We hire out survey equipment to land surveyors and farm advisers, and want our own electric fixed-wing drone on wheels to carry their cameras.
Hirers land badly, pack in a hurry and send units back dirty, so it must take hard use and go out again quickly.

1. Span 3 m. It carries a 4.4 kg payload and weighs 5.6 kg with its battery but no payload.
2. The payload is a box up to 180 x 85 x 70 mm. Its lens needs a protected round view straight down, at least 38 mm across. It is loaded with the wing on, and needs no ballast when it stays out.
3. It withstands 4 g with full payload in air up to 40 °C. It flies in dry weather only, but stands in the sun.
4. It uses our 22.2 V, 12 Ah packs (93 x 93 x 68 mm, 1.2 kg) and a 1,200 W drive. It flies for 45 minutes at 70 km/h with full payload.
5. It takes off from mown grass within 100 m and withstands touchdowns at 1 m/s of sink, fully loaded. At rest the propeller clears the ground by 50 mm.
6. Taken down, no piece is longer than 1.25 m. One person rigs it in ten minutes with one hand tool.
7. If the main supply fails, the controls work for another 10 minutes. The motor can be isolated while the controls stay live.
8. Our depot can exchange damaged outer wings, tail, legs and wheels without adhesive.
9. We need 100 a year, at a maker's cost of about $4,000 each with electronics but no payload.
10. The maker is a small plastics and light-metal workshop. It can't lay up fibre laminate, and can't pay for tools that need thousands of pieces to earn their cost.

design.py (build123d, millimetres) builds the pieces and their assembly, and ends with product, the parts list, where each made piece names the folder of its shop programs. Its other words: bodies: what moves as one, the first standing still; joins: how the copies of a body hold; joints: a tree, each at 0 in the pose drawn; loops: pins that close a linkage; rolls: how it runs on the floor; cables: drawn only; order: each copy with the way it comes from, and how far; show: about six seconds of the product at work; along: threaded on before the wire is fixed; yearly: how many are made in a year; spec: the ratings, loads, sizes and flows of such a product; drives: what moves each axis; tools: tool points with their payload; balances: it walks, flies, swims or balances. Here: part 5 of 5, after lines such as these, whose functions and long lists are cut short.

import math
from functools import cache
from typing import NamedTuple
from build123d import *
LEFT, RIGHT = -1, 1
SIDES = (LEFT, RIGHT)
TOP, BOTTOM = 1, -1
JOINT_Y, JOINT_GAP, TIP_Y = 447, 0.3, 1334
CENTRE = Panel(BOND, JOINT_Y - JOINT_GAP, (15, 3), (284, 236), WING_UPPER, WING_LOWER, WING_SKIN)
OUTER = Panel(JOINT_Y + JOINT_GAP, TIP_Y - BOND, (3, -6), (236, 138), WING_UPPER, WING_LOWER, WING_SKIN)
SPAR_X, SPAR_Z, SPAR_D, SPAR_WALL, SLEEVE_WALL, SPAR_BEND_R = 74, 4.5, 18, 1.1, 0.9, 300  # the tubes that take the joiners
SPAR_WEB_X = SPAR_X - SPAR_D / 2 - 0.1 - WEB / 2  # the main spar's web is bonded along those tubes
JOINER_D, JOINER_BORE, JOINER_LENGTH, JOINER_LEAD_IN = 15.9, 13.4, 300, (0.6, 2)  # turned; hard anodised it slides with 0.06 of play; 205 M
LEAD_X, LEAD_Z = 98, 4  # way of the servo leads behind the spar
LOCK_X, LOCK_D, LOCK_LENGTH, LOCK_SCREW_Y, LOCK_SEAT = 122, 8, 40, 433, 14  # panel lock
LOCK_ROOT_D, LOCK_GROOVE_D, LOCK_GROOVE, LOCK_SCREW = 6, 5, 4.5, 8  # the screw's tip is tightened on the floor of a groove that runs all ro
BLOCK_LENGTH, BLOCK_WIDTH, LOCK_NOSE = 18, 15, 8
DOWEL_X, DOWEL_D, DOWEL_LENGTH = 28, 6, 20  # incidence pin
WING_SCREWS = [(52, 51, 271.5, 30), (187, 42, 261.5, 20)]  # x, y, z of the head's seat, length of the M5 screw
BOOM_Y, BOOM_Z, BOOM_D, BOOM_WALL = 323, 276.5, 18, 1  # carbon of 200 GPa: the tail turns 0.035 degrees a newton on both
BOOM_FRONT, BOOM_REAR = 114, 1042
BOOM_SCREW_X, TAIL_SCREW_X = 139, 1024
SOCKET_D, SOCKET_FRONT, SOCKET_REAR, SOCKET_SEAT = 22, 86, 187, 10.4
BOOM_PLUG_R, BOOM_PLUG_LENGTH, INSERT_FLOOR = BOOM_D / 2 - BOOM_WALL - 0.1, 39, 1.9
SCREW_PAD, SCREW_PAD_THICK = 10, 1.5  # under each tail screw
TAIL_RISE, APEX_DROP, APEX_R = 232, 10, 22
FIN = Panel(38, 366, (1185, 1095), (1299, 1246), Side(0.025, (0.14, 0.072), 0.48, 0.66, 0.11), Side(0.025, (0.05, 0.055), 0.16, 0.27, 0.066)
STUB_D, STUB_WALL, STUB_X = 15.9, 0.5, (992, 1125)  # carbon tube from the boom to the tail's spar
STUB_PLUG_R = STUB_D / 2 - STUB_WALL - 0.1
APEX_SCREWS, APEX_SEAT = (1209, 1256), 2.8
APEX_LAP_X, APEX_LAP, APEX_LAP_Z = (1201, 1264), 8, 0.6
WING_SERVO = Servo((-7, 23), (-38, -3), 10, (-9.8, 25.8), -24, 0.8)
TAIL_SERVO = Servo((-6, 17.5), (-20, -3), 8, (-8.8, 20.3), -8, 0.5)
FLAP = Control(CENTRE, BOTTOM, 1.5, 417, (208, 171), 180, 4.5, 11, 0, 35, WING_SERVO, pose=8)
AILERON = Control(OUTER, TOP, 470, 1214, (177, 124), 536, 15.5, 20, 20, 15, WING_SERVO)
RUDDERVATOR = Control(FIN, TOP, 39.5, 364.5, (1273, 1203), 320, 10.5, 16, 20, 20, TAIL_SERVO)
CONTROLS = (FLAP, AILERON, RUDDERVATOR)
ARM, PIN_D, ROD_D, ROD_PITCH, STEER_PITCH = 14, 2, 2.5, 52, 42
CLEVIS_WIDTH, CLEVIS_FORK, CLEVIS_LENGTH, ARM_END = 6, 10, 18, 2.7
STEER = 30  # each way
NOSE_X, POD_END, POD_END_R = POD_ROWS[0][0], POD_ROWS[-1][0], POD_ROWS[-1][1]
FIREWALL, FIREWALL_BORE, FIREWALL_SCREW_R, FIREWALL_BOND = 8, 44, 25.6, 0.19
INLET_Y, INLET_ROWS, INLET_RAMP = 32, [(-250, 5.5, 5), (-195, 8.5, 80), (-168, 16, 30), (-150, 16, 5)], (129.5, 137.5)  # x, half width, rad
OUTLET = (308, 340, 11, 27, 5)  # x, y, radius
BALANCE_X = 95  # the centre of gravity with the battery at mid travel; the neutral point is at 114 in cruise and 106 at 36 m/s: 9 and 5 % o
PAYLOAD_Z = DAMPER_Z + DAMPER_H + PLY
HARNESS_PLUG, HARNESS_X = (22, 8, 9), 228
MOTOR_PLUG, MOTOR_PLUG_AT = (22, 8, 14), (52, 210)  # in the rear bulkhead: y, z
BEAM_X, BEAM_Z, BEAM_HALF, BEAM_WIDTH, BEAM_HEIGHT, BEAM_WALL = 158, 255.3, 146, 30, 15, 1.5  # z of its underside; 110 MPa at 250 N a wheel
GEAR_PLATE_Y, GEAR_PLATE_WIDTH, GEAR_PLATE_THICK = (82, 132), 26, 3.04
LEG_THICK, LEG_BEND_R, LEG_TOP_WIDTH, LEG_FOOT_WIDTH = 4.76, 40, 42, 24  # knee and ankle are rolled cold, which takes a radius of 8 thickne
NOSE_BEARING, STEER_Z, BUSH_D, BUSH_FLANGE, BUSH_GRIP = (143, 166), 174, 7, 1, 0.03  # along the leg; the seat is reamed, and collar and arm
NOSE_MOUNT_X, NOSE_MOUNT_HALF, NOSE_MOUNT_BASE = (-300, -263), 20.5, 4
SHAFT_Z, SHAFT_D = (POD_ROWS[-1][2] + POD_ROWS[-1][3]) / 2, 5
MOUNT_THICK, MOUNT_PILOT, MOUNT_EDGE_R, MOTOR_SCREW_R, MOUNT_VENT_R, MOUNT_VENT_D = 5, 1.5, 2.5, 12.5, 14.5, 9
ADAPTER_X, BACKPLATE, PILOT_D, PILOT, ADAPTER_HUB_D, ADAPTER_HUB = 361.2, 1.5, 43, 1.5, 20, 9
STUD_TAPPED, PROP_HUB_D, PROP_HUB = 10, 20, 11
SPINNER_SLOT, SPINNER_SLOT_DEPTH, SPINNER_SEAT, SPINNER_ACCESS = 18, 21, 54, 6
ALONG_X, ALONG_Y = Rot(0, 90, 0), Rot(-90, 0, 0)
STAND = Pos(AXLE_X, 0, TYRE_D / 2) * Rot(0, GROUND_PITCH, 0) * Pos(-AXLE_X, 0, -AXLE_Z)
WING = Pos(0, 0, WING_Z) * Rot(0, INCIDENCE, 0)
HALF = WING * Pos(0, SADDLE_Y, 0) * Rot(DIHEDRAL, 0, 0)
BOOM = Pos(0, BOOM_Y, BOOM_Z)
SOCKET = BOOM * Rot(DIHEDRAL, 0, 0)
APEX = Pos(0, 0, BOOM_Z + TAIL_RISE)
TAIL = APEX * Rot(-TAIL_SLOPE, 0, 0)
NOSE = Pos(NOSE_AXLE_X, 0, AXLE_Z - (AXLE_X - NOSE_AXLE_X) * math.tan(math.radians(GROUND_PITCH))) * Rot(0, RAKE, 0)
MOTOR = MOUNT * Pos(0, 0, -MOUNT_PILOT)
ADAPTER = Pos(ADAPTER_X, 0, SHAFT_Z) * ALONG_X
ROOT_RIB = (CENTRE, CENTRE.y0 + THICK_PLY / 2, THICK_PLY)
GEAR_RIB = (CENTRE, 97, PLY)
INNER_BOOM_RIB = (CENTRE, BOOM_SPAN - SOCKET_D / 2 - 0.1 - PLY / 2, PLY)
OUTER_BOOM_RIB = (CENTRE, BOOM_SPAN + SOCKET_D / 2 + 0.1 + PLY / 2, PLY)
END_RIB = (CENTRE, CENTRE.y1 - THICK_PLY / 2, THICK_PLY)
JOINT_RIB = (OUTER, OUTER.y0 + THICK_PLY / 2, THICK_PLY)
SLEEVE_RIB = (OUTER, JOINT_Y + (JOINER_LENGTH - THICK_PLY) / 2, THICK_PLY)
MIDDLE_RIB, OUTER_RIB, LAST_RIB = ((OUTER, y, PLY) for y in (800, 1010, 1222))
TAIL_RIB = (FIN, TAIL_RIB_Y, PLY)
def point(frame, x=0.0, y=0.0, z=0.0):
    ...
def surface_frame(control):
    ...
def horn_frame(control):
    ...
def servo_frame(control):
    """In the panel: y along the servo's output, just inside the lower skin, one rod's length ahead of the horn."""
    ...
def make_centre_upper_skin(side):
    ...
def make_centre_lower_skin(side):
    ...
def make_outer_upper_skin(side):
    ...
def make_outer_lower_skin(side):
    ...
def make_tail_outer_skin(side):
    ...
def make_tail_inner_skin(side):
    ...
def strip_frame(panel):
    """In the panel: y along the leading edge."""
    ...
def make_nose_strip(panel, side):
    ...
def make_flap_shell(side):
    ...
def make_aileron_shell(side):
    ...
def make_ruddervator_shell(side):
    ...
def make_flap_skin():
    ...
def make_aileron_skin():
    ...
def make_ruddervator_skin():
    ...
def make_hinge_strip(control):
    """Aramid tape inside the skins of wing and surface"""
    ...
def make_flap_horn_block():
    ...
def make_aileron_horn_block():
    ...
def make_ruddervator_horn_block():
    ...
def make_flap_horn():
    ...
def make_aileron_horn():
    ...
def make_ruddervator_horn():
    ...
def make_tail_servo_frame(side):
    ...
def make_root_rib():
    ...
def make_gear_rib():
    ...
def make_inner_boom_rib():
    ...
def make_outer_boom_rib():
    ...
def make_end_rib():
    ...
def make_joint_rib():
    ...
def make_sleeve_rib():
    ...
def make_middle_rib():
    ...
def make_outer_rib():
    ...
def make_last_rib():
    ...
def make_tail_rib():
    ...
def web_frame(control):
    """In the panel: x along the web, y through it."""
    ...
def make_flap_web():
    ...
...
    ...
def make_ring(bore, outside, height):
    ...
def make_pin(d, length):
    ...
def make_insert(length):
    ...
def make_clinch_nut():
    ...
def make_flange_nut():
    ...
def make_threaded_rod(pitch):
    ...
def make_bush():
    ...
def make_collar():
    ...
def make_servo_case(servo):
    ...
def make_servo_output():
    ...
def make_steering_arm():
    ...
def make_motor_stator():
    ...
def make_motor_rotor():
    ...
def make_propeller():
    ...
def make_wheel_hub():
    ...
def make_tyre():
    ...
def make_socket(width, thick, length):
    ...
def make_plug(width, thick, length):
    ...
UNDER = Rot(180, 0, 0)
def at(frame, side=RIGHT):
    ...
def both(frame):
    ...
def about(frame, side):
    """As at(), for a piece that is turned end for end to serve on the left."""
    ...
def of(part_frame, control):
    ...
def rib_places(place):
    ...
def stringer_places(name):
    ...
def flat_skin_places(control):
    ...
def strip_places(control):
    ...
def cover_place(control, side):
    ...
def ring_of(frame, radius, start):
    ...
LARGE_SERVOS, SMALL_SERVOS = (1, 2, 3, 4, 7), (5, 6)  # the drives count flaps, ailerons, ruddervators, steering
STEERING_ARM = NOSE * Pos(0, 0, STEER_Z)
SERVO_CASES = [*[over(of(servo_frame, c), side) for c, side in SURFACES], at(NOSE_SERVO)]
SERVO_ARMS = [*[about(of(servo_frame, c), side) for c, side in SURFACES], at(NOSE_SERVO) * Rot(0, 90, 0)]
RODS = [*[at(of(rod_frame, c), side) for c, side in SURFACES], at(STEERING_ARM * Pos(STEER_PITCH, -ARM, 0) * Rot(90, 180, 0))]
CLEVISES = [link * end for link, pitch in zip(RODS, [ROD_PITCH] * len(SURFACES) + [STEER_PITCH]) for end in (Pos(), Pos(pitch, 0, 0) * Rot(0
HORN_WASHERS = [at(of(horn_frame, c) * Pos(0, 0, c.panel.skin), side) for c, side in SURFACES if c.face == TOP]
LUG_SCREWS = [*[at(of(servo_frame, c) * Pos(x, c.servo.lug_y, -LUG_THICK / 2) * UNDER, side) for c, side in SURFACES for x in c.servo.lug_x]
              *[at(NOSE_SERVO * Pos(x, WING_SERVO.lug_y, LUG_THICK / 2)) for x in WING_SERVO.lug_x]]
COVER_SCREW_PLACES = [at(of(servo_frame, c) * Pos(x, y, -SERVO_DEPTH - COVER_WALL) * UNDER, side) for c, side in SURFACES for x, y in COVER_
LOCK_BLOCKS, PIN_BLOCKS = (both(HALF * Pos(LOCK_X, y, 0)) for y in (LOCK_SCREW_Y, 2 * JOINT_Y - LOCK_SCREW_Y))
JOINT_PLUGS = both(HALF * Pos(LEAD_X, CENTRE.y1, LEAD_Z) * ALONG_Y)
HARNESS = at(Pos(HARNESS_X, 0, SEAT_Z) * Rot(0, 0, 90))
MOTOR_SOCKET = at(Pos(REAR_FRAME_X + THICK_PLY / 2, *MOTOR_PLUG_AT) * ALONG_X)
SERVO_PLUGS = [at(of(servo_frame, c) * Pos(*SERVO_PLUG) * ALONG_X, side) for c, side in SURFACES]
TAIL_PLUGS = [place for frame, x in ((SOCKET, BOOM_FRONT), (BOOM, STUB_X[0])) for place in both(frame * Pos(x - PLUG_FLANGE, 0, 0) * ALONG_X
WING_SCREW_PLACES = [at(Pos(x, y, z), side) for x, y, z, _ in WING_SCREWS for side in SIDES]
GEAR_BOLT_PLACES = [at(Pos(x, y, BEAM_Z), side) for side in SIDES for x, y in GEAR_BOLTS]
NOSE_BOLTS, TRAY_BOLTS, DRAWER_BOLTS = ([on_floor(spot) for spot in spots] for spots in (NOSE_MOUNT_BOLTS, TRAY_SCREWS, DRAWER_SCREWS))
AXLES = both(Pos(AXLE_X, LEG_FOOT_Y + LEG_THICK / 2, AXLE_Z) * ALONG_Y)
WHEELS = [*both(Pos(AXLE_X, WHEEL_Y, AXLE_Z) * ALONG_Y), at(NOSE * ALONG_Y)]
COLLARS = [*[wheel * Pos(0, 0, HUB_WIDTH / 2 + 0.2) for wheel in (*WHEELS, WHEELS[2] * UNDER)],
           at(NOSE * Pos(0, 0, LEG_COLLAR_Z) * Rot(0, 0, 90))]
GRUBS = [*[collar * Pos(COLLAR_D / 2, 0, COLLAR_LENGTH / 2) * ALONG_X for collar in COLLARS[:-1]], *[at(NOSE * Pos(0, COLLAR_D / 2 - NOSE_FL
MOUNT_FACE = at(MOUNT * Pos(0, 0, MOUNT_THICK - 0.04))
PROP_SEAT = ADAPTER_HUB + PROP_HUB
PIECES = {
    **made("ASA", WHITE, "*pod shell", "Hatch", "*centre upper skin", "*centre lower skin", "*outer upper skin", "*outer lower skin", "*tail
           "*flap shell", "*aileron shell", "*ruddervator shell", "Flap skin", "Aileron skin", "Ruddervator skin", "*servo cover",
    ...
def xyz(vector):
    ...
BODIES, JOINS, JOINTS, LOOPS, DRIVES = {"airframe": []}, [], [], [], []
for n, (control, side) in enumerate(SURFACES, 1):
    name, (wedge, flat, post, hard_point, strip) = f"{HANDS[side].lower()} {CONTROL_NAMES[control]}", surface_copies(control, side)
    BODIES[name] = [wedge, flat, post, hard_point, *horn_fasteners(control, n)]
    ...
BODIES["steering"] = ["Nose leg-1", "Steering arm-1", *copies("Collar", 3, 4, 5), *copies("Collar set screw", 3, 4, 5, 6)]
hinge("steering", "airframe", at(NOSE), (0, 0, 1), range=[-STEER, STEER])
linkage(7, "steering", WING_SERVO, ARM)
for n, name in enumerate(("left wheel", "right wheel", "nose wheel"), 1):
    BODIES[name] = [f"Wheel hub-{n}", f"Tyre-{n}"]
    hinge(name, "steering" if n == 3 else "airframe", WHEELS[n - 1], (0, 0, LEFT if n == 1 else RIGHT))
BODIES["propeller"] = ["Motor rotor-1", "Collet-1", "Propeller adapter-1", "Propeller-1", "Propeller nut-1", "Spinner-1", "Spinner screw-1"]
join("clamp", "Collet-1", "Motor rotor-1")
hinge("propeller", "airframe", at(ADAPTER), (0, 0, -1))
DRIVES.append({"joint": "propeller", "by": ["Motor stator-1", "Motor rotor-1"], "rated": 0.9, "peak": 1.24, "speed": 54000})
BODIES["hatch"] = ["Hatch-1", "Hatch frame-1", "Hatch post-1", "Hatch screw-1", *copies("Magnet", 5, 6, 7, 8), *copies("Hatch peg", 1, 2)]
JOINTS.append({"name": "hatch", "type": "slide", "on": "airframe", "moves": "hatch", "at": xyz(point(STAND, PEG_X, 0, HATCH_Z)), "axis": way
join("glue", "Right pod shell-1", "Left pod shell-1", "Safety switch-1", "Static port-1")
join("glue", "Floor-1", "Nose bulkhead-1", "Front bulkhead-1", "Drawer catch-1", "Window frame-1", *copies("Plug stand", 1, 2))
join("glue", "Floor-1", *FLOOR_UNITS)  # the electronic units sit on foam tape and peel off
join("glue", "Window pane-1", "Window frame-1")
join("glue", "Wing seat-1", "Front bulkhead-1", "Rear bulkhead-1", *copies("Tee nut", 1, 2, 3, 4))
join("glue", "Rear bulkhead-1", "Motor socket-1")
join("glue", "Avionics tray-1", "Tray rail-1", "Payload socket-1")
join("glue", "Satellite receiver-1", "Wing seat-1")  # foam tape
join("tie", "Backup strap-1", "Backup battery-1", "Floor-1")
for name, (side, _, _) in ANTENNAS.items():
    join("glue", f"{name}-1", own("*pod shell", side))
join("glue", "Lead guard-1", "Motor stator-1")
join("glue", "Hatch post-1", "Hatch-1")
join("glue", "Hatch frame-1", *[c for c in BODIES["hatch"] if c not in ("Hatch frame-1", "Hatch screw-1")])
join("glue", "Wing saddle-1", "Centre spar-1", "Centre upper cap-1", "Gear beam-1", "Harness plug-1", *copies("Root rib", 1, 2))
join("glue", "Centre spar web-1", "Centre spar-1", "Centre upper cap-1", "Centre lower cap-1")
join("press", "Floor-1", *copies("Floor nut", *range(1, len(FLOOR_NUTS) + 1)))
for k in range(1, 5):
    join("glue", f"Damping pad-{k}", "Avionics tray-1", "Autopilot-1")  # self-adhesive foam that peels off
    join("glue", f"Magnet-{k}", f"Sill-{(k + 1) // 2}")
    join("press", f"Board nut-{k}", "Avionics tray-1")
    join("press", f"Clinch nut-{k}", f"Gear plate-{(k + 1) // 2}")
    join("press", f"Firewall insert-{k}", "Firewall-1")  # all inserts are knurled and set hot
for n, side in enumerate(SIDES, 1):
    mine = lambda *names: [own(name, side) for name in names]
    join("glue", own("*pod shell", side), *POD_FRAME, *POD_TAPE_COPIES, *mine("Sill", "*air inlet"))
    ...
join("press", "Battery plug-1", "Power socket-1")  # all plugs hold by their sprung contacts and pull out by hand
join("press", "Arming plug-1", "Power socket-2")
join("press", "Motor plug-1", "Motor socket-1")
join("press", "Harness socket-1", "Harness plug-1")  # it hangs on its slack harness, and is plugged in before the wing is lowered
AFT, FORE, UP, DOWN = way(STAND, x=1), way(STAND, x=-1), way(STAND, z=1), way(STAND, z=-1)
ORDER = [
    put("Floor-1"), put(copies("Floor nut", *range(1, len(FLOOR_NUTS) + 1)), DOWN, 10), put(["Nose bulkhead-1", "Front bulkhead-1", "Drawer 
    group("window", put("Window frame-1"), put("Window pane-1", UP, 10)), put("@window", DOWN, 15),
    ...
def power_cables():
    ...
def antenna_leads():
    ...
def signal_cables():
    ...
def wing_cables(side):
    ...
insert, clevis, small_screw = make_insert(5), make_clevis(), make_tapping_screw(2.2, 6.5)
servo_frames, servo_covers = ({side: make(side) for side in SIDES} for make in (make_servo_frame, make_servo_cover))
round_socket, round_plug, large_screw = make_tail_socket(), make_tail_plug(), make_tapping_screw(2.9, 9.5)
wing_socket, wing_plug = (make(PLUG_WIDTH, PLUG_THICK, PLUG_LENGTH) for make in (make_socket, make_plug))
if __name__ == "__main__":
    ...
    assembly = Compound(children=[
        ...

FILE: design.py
        *[place * make_countersunk_screw(3, 10) for place in ring_of(MOUNT_FACE, FIREWALL_SCREW_R, 45)],  # Mount screw
        *[place * make_countersunk_screw(3, 12) for place in ring_of(MOUNT_FACE, MOTOR_SCREW_R, 0)],  # Motor screw
        at(MOTOR) * make_motor_stator(),  # Motor stator-1
        at(MOTOR) * make_motor_rotor(),  # Motor rotor-1
        at(MOTOR) * make_lead_guard(),  # Lead guard-1
        MOTOR_SOCKET * make_socket(*MOTOR_PLUG),  # Motor socket-1
        MOTOR_SOCKET * make_plug(*MOTOR_PLUG),  # Motor plug-1
        at(ADAPTER) * make_collet(),  # Collet-1
        at(ADAPTER) * make_propeller_adapter(),  # Propeller adapter-1
        at(ADAPTER) * Pos(0, 0, ADAPTER_HUB + PROP_HUB / 2) * make_propeller(),  # Propeller-1
        at(ADAPTER) * Pos(0, 0, PROP_SEAT) * make_flange_nut(),  # Propeller nut-1
        at(ADAPTER) * Pos(0, 0, BACKPLATE) * make_spinner(),  # Spinner-1
        at(ADAPTER) * Pos(0, 0, BACKPLATE + SPINNER_SEAT) * make_cap_screw(3, 30),  # Spinner screw-1

        STAND * make_wing_saddle(),  # Wing saddle-1
        *[place * make_cap_screw(5, WING_SCREWS[0][3]) for place in WING_SCREW_PLACES[:2]],  # Front wing screw
        *[place * make_cap_screw(5, WING_SCREWS[1][3]) for place in WING_SCREW_PLACES[2:]],  # Rear wing screw
        at(WING) * Pos(SPAR_X, 0, 0) * make_centre_spar(),  # Centre spar-1
        at(WING) * Pos(SPAR_WEB_X, 0, 0) * make_centre_spar_web(),  # Centre spar web-1
        at(WING) * make_centre_cap(TOP),  # Centre upper cap-1
        at(WING) * make_centre_cap(BOTTOM),  # Centre lower cap-1
        *[place * make_stringer("Nose root stringer") for place in stringer_places("Nose root stringer")],  # Nose root stringer
        *[place * make_stringer("Spar root stringer") for place in stringer_places("Spar root stringer")],  # Spar root stringer
        *[place * make_stringer("Front root stringer") for place in stringer_places("Front root stringer")],  # Front root stringer
        *[place * make_stringer("Middle root stringer") for place in stringer_places("Middle root stringer")],  # Middle root stringer
        *[place * make_stringer("Rear root stringer") for place in stringer_places("Rear root stringer")],  # Rear root stringer
        *[place * make_stringer("Nose boom stringer") for place in stringer_places("Nose boom stringer")],  # Nose boom stringer
        *[place * make_stringer("Spar boom stringer") for place in stringer_places("Spar boom stringer")],  # Spar boom stringer
        *[place * make_stringer("Front boom stringer") for place in stringer_places("Front boom stringer")],  # Front boom stringer
        *[place * make_stringer("Rear boom stringer") for place in stringer_places("Rear boom stringer")],  # Rear boom stringer
        at(HALF * strip_frame(CENTRE), LEFT) * make_nose_strip(CENTRE, LEFT),  # Left centre nose strip-1
        at(HALF * strip_frame(CENTRE), RIGHT) * make_nose_strip(CENTRE, RIGHT),  # Right centre nose strip-1
        at(HALF, LEFT) * make_centre_upper_skin(LEFT),  # Left centre upper skin-1
        at(HALF, RIGHT) * make_centre_upper_skin(RIGHT),  # Right centre upper skin-1
        at(HALF, LEFT) * make_centre_lower_skin(LEFT),  # Left centre lower skin-1
        at(HALF, RIGHT) * make_centre_lower_skin(RIGHT),  # Right centre lower skin-1
        *[place * make_root_rib() for place in rib_places(ROOT_RIB)],  # Root rib
        *[place * make_gear_rib() for place in rib_places(GEAR_RIB)],  # Gear rib
        *[place * make_inner_boom_rib() for place in rib_places(INNER_BOOM_RIB)],  # Inner boom rib
        *[place * make_outer_boom_rib() for place in rib_places(OUTER_BOOM_RIB)],  # Outer boom rib
        *[place * make_end_rib() for place in rib_places(END_RIB)],  # End rib
        *[place * make_flap_web() for place in both(of(web_frame, FLAP))],  # Flap web
        *[place * make_boom_socket() for place in both(SOCKET)],  # Boom socket

        *[place * make_lock_block() for place in LOCK_BLOCKS],  # Lock block
        *[place * Pos(0, 0, LOCK_SEAT) * insert for place in LOCK_BLOCKS],  # Lock insert
        *[place * Pos(0, 0, LEAD_Z + LOCK_GROOVE_D / 2 + LOCK_SCREW) * make_button_screw(3, LOCK_SCREW) for place in LOCK_BLOCKS],  # Lock screw
        *[place * wing_socket for place in JOINT_PLUGS],  # Wing socket
        *[place * wing_plug for place in JOINT_PLUGS],  # Wing plug
        HARNESS * make_socket(*HARNESS_PLUG),  # Harness socket-1
        HARNESS * make_plug(*HARNESS_PLUG),  # Harness plug-1

        at(HALF, LEFT) * make_outer_upper_skin(LEFT),  # Left outer upper skin-1
        at(HALF, RIGHT) * make_outer_upper_skin(RIGHT),  # Right outer upper skin-1
        at(HALF, LEFT) * make_outer_lower_skin(LEFT),  # Left outer lower skin-1
        at(HALF, RIGHT) * make_outer_lower_skin(RIGHT),  # Right outer lower skin-1
        at(HALF, LEFT) * make_wing_tip(LEFT),  # Left wing tip-1
        at(HALF, RIGHT) * make_wing_tip(RIGHT),  # Right wing tip-1
        *[place * make_spar_sleeve() for place in both(HALF * Pos(SPAR_X, OUTER.y0, SPAR_Z) * ALONG_Y)],  # Spar sleeve
        *[place * make_joiner() for place in both(HALF * Pos(SPAR_X, JOINT_Y - JOINER_LENGTH / 2, SPAR_Z) * ALONG_Y)],  # Joiner
        *[place * make_outer_spar_web() for place in both(HALF * Pos(SPAR_WEB_X, 0, 0) * Rot(0, 0, 90))],  # Outer spar web
        at(HALF, LEFT) * make_outer_cap(TOP, LEFT),  # Left upper cap-1
        at(HALF, RIGHT) * make_outer_cap(TOP, RIGHT),  # Right upper cap-1
        at(HALF, LEFT) * make_outer_cap(BOTTOM, LEFT),  # Left lower cap-1
        at(HALF, RIGHT) * make_outer_cap(BOTTOM, RIGHT),  # Right lower cap-1
        *[place * make_stringer("Nose outer stringer") for place in stringer_places("Nose outer stringer")],  # Nose outer stringer
        *[place * make_stringer("Spar outer stringer") for place in stringer_places("Spar outer stringer")],  # Spar outer stringer
        *[place * make_stringer("Front outer stringer") for place in stringer_places("Front outer stringer")],  # Front outer stringer
        *[place * make_stringer("Rear outer stringer") for place in stringer_places("Rear outer stringer")],  # Rear outer stringer
        at(HALF * strip_frame(OUTER), LEFT) * make_nose_strip(OUTER, LEFT),  # Left outer nose strip-1
        at(HALF * strip_frame(OUTER), RIGHT) * make_nose_strip(OUTER, RIGHT),  # Right outer nose strip-1
        *[place * make_joint_rib() for place in rib_places(JOINT_RIB)],  # Joint rib
        *[place * make_sleeve_rib() for place in rib_places(SLEEVE_RIB)],  # Sleeve rib
        *[place * make_middle_rib() for place in rib_places(MIDDLE_RIB)],  # Middle rib
        *[place * make_outer_rib() for place in rib_places(OUTER_RIB)],  # Outer rib
        *[place * make_last_rib() for place in rib_places(LAST_RIB)],  # Last rib
        *[place * make_aileron_web() for place in both(of(web_frame, AILERON))],  # Aileron web
        *[place * make_pin_block() for place in PIN_BLOCKS],  # Pin block
        *[place * make_lock_pin() for place in both(HALF * Pos(LOCK_X, LOCK_SCREW_Y - LOCK_NOSE, LEAD_Z) * ALONG_Y)],  # Lock pin
        *[place * make_pin(DOWEL_D, DOWEL_LENGTH) for place in both(HALF * Pos(DOWEL_X, JOINT_Y - DOWEL_LENGTH / 2, LEAD_Z) * ALONG_Y)],  # Incidence pin

        *[place * make_boom() for place in both(BOOM * Pos(BOOM_FRONT, 0, 0))],  # Boom
        *[place * make_boom_plug() for place in both(SOCKET * Pos(BOOM_FRONT, 0, 0))],  # Boom plug
        *[place * insert for place in both(SOCKET * Pos(BOOM_SCREW_X, 0, BOOM_PLUG_R - 0.4))],  # Boom insert
        *[place * make_button_screw(3, 8) for place in both(SOCKET * Pos(BOOM_SCREW_X, 0, SOCKET_SEAT))],  # Boom screw
        at(BOOM, LEFT) * make_tail_sleeve(LEFT),  # Left tail sleeve-1
        at(BOOM, RIGHT) * make_tail_sleeve(RIGHT),  # Right tail sleeve-1
        *[place * make_tail_stub() for place in both(BOOM * Pos(STUB_X[0], 0, 0))],  # Tail stub
        *[place * make_stub_plug() for place in both(BOOM * Pos(STUB_X[0], 0, 0))],  # Stub plug
        *[place * make_insert(4) for place in both(BOOM * Pos(TAIL_SCREW_X, 0, STUB_PLUG_R - 0.4))],  # Sleeve insert
        *[place * make_screw_pad() for place in both(BOOM * Pos(TAIL_SCREW_X, 0, 0))],  # Screw pad
        *[place * make_button_screw(3, 8) for place in both(BOOM * Pos(TAIL_SCREW_X, 0, BOOM_D / 2 + SCREW_PAD_THICK))],  # Tail screw
        *[place * round_socket for place in TAIL_PLUGS],  # Tail socket
        *[place * round_plug for place in TAIL_PLUGS],  # Tail plug
        at(TAIL, LEFT) * make_tail_outer_skin(LEFT),  # Left tail outer skin-1
        at(TAIL, RIGHT) * make_tail_outer_skin(RIGHT),  # Right tail outer skin-1
        at(TAIL, LEFT) * make_tail_inner_skin(LEFT),  # Left tail inner skin-1
        at(TAIL, RIGHT) * make_tail_inner_skin(RIGHT),  # Right tail inner skin-1
        at(TAIL * strip_frame(FIN), LEFT) * make_nose_strip(FIN, LEFT),  # Left tail nose strip-1
        at(TAIL * strip_frame(FIN), RIGHT) * make_nose_strip(FIN, RIGHT),  # Right tail nose strip-1
        *[place * make_tail_spar() for place in both(TAIL * TAIL_SPAR)],  # Tail spar
        *[place * make_tail_rib() for place in rib_places(TAIL_RIB)],  # Tail rib
        *[place * make_tail_web() for place in both(of(web_frame, RUDDERVATOR))],  # Tail web
        at(APEX) * make_apex(LEFT),  # Left apex-1
        at(APEX) * make_apex(RIGHT),  # Right apex-1
        *[at(APEX) * Pos(x, 0, APEX_LAP_Z - APEX_DROP) * make_insert(4) for x in APEX_SCREWS],  # Apex insert
        *[at(APEX) * Pos(x, 0, APEX_SEAT - APEX_DROP) * make_button_screw(3, 6) for x in APEX_SCREWS],  # Apex screw

        at(of(surface_frame, FLAP), LEFT) * make_flap_shell(LEFT),  # Left flap shell-1
        at(of(surface_frame, FLAP), RIGHT) * make_flap_shell(RIGHT),  # Right flap shell-1
        at(of(surface_frame, AILERON), LEFT) * make_aileron_shell(LEFT),  # Left aileron shell-1
        at(of(surface_frame, AILERON), RIGHT) * make_aileron_shell(RIGHT),  # Right aileron shell-1
        at(of(surface_frame, RUDDERVATOR), LEFT) * make_ruddervator_shell(LEFT),  # Left ruddervator shell-1
        at(of(surface_frame, RUDDERVATOR), RIGHT) * make_ruddervator_shell(RIGHT),  # Right ruddervator shell-1
        *[place * make_flap_skin() for place in flat_skin_places(FLAP)],  # Flap skin
        *[place * make_aileron_skin() for place in flat_skin_places(AILERON)],  # Aileron skin
        *[place * make_ruddervator_skin() for place in flat_skin_places(RUDDERVATOR)],  # Ruddervator skin
        *[place * make_hinge_strip(FLAP) for place in strip_places(FLAP)],  # Flap hinge strip
        *[place * make_hinge_strip(AILERON) for place in strip_places(AILERON)],  # Aileron hinge strip
        *[place * make_hinge_strip(RUDDERVATOR) for place in strip_places(RUDDERVATOR)],  # Ruddervator hinge strip
        *[place * make_flap_horn_block() for place in both(of(surface_frame, FLAP))],  # Flap horn block
        *[place * make_aileron_horn_block() for place in both(of(surface_frame, AILERON))],  # Aileron horn block
        *[place * make_ruddervator_horn_block() for place in both(of(surface_frame, RUDDERVATOR))],  # Ruddervator horn block
        *[place * make_flap_horn() for place in both(of(horn_frame, FLAP))],  # Flap horn
        *[place * make_aileron_horn() for place in both(of(horn_frame, AILERON))],  # Aileron horn
        *[place * make_ruddervator_horn() for place in both(of(horn_frame, RUDDERVATOR))],  # Ruddervator horn
        *[place * make_ring(3.2, 7, 0.5) for place in HORN_WASHERS],  # Horn washer
        *[place * Pos(0, 0, 0.5) * large_screw for place in HORN_WASHERS],  # Horn screw
        *[at(of(servo_frame, control), LEFT) * servo_frames[LEFT] for control in (FLAP, AILERON)],  # Left servo frame
        *[at(of(servo_frame, control), RIGHT) * servo_frames[RIGHT] for control in (FLAP, AILERON)],  # Right servo frame
        at(of(servo_frame, RUDDERVATOR), LEFT) * make_tail_servo_frame(LEFT),  # Left tail servo frame-1
        at(of(servo_frame, RUDDERVATOR), RIGHT) * make_tail_servo_frame(RIGHT),  # Right tail servo frame-1
        *[cover_place(control, LEFT) * servo_covers[LEFT] for control in CONTROLS],  # Left servo cover
        *[cover_place(control, RIGHT) * servo_covers[RIGHT] for control in CONTROLS],  # Right servo cover
        *[place * small_screw for place in COVER_SCREW_PLACES],  # Cover screw
        *[SERVO_CASES[n - 1] * make_servo_case(WING_SERVO) for n in LARGE_SERVOS],  # Servo
        *[SERVO_ARMS[n - 1] * make_servo_output() for n in LARGE_SERVOS],  # Servo arm
        *[SERVO_CASES[n - 1] * make_servo_case(TAIL_SERVO) for n in SMALL_SERVOS],  # Tail servo
        *[SERVO_ARMS[n - 1] * make_servo_output() for n in SMALL_SERVOS],  # Tail servo arm
        *[place * small_screw for place in LUG_SCREWS],  # Servo screw
        *[place * round_socket for place in SERVO_PLUGS],  # Servo socket
        *[place * round_plug for place in SERVO_PLUGS],  # Servo plug
        *[place * Pos(ROD_PITCH - CLEVIS_FORK, 0, 0) * ALONG_X * make_threaded_rod(ROD_PITCH) for place in RODS[:-1]],  # Push rod
        RODS[-1] * Pos(STEER_PITCH - CLEVIS_FORK, 0, 0) * ALONG_X * make_threaded_rod(STEER_PITCH),  # Steering rod-1
        *[place * clevis for place in CLEVISES],  # Clevis
        *[place * Pos(CLEVIS_LENGTH, 0, 0) * ALONG_X * make_nut(ROD_D, 5, 2) for place in CLEVISES],  # Rod nut
        *[place * Pos(0, -CLEVIS_WIDTH / 2, 0) * ALONG_Y * make_pin(PIN_D, CLEVIS_WIDTH) for place in CLEVISES],  # Clevis pin

        STAND * Pos(BEAM_X, 0, BEAM_Z + BEAM_HEIGHT / 2) * make_gear_beam(),  # Gear beam-1
        *[about(Pos(BEAM_X, 0, BEAM_Z + BEAM_WALL + GEAR_PLATE_THICK), side) * make_gear_plate() for side in SIDES],  # Gear plate
        *[place * Pos(0, 0, BEAM_WALL + GEAR_PLATE_THICK) * make_clinch_nut() for place in GEAR_BOLT_PLACES],  # Clinch nut
        STAND * make_main_leg(LEFT),  # Left main leg-1
        STAND * make_main_leg(RIGHT),  # Right main leg-1
        *[place * Pos(0, 0, -LEG_THICK) * UNDER * make_button_screw(4, 12) for place in GEAR_BOLT_PLACES],  # Leg screw
        *[place * make_main_axle() for place in AXLES],  # Main axle
        *[place * Pos(0, 0, -LEG_THICK) * UNDER * make_lock_nut(5, 8, 4.7, 6.2) for place in AXLES],  # Axle nut
        *[place * make_wheel_hub() for place in WHEELS],  # Wheel hub
        *[place * make_tyre() for place in WHEELS],  # Tyre
        *[place * make_collar() for place in COLLARS],  # Collar
        *[place * make_set_screw(3, 3) for place in GRUBS],  # Collar set screw
        STAND * make_nose_mount(),  # Nose mount-1
        *[place * Pos(0, 0, NOSE_MOUNT_BASE) * make_cap_screw(3, 10) for place in NOSE_BOLTS],  # Nose mount screw
        *[at(NOSE) * end * make_bush() for end in (Pos(0, 0, NOSE_BEARING[0]) * UNDER, Pos(0, 0, NOSE_BEARING[1]))],  # Nose bush
        at(NOSE) * make_nose_leg(),  # Nose leg-1
        at(STEERING_ARM) * make_steering_arm(),  # Steering arm-1
    ])

product = {
    "name": "Albatross twin-boom pusher drone",
    "yearly": 100,
    "pieces": PIECES,
    "bodies": BODIES,
    "joins": JOINS,
    "joints": JOINTS,
    "loops": LOOPS,
    "drives": DRIVES,
    "tools": [{"on": "Payload plate-1", "at": xyz(point(STAND, BALANCE_X, 0, PAYLOAD_Z)), "payload_kg": 4.4}],
    "balances": True,
    "rolls": {"along": [-1, 0, 0], "wheels": [["left wheel", "Tyre-1"], ["right wheel", "Tyre-2"], ["nose wheel", "Tyre-3"]]},
    # 22.2 V, 55 A peak: battery, XT90 plug, current sensor, arming plug (which isolates the drive, and precharges the controller as it goes in), 80 A speed controller, three phase wires, motor plug, motor.
    # 22.2 V, 20 A: the sensor's fused tap, ahead of the arming plug, to the regulator board. There it parts: a 5 A fuse to the regulators (4 A peak), and a 7 A fuse in a holder to the payload's socket (5 A).
    # 11.1 V, 7 A peak: the backup battery to the regulators, through its own fuse. Neither feed can flow back, so it takes over at once if the pack trips, a fuse blows or a payload pulls the tap down; it lasts 40 minutes.
    # 7.4 V right, 5 A: board (on two pins), harness plug, then one lead each to the right flap, aileron (panel plug) and ruddervator (a plug at each end of the boom); each servo plugs in under its cover.
    # 7.4 V left, 5 A: the same on the left, and the nose servo's own lead. Stalled, these four take 4.4 A.
    # 5 V, 1 A: board to autopilot, which feeds and reads satellite receiver, telemetry, receiver, airspeed sensor, altimeter, current sensor and safety switch, and talks to the payload.
    # Signals: the autopilot's eight outputs go to the board, which hands them on to the seven servos and the speed controller.
    # Antennas: a coaxial lead from the telemetry radio to the left flank, and two from the receiver to the nose and the right flank.
    "cables": [*power_cables(), *signal_cables(), *antenna_leads(), *wing_cables(LEFT), *wing_cables(RIGHT)],
    "order": ORDER,
    "show": [
        {"move": {"left aileron": -20, "right aileron": 15, "left ruddervator": 20, "right ruddervator": -20, "steering": STEER, "propeller": 180}, "seconds": 1},
        {"move": {"left aileron": 15, "right aileron": -20, "left ruddervator": -20, "right ruddervator": 20, "steering": -STEER, "propeller": 540}, "seconds": 1.2},
        {"move": {"left aileron": 0, "right aileron": 0, "left ruddervator": 0, "right ruddervator": 0, "steering": 0, "left flap": 27, "right flap": 27, "propeller": 1080}, "seconds": 1},
        {"move": {"left flap": 7, "right flap": 7, "propeller": 2160, "roll": 200}, "seconds": 1.2},
        {"move": {"left ruddervator": -15, "right ruddervator": -15, "propeller": 4320, "roll": 900}, "seconds": 1.6, "steady": True},
    ],
    "spec": {"grams": 5600, "size": [None, 3000, None], "volts": 22.2, "watts": 1200, "loads": [{"on": "Payload plate-1", "newtons": 173, "way": DOWN}],
             "flows": [{"of": "air", "bar": 0.002, "bore": 10, "in": xyz(point(STAND, INLET_ROWS[-1][0], INLET_Y, INLET_RAMP[0])),
                        "out": xyz(point(STAND, (OUTLET[0] + OUTLET[1]) / 2, (OUTLET[2] + OUTLET[3]) / 2, SHAFT_Z - POD_END_R))}]},
}
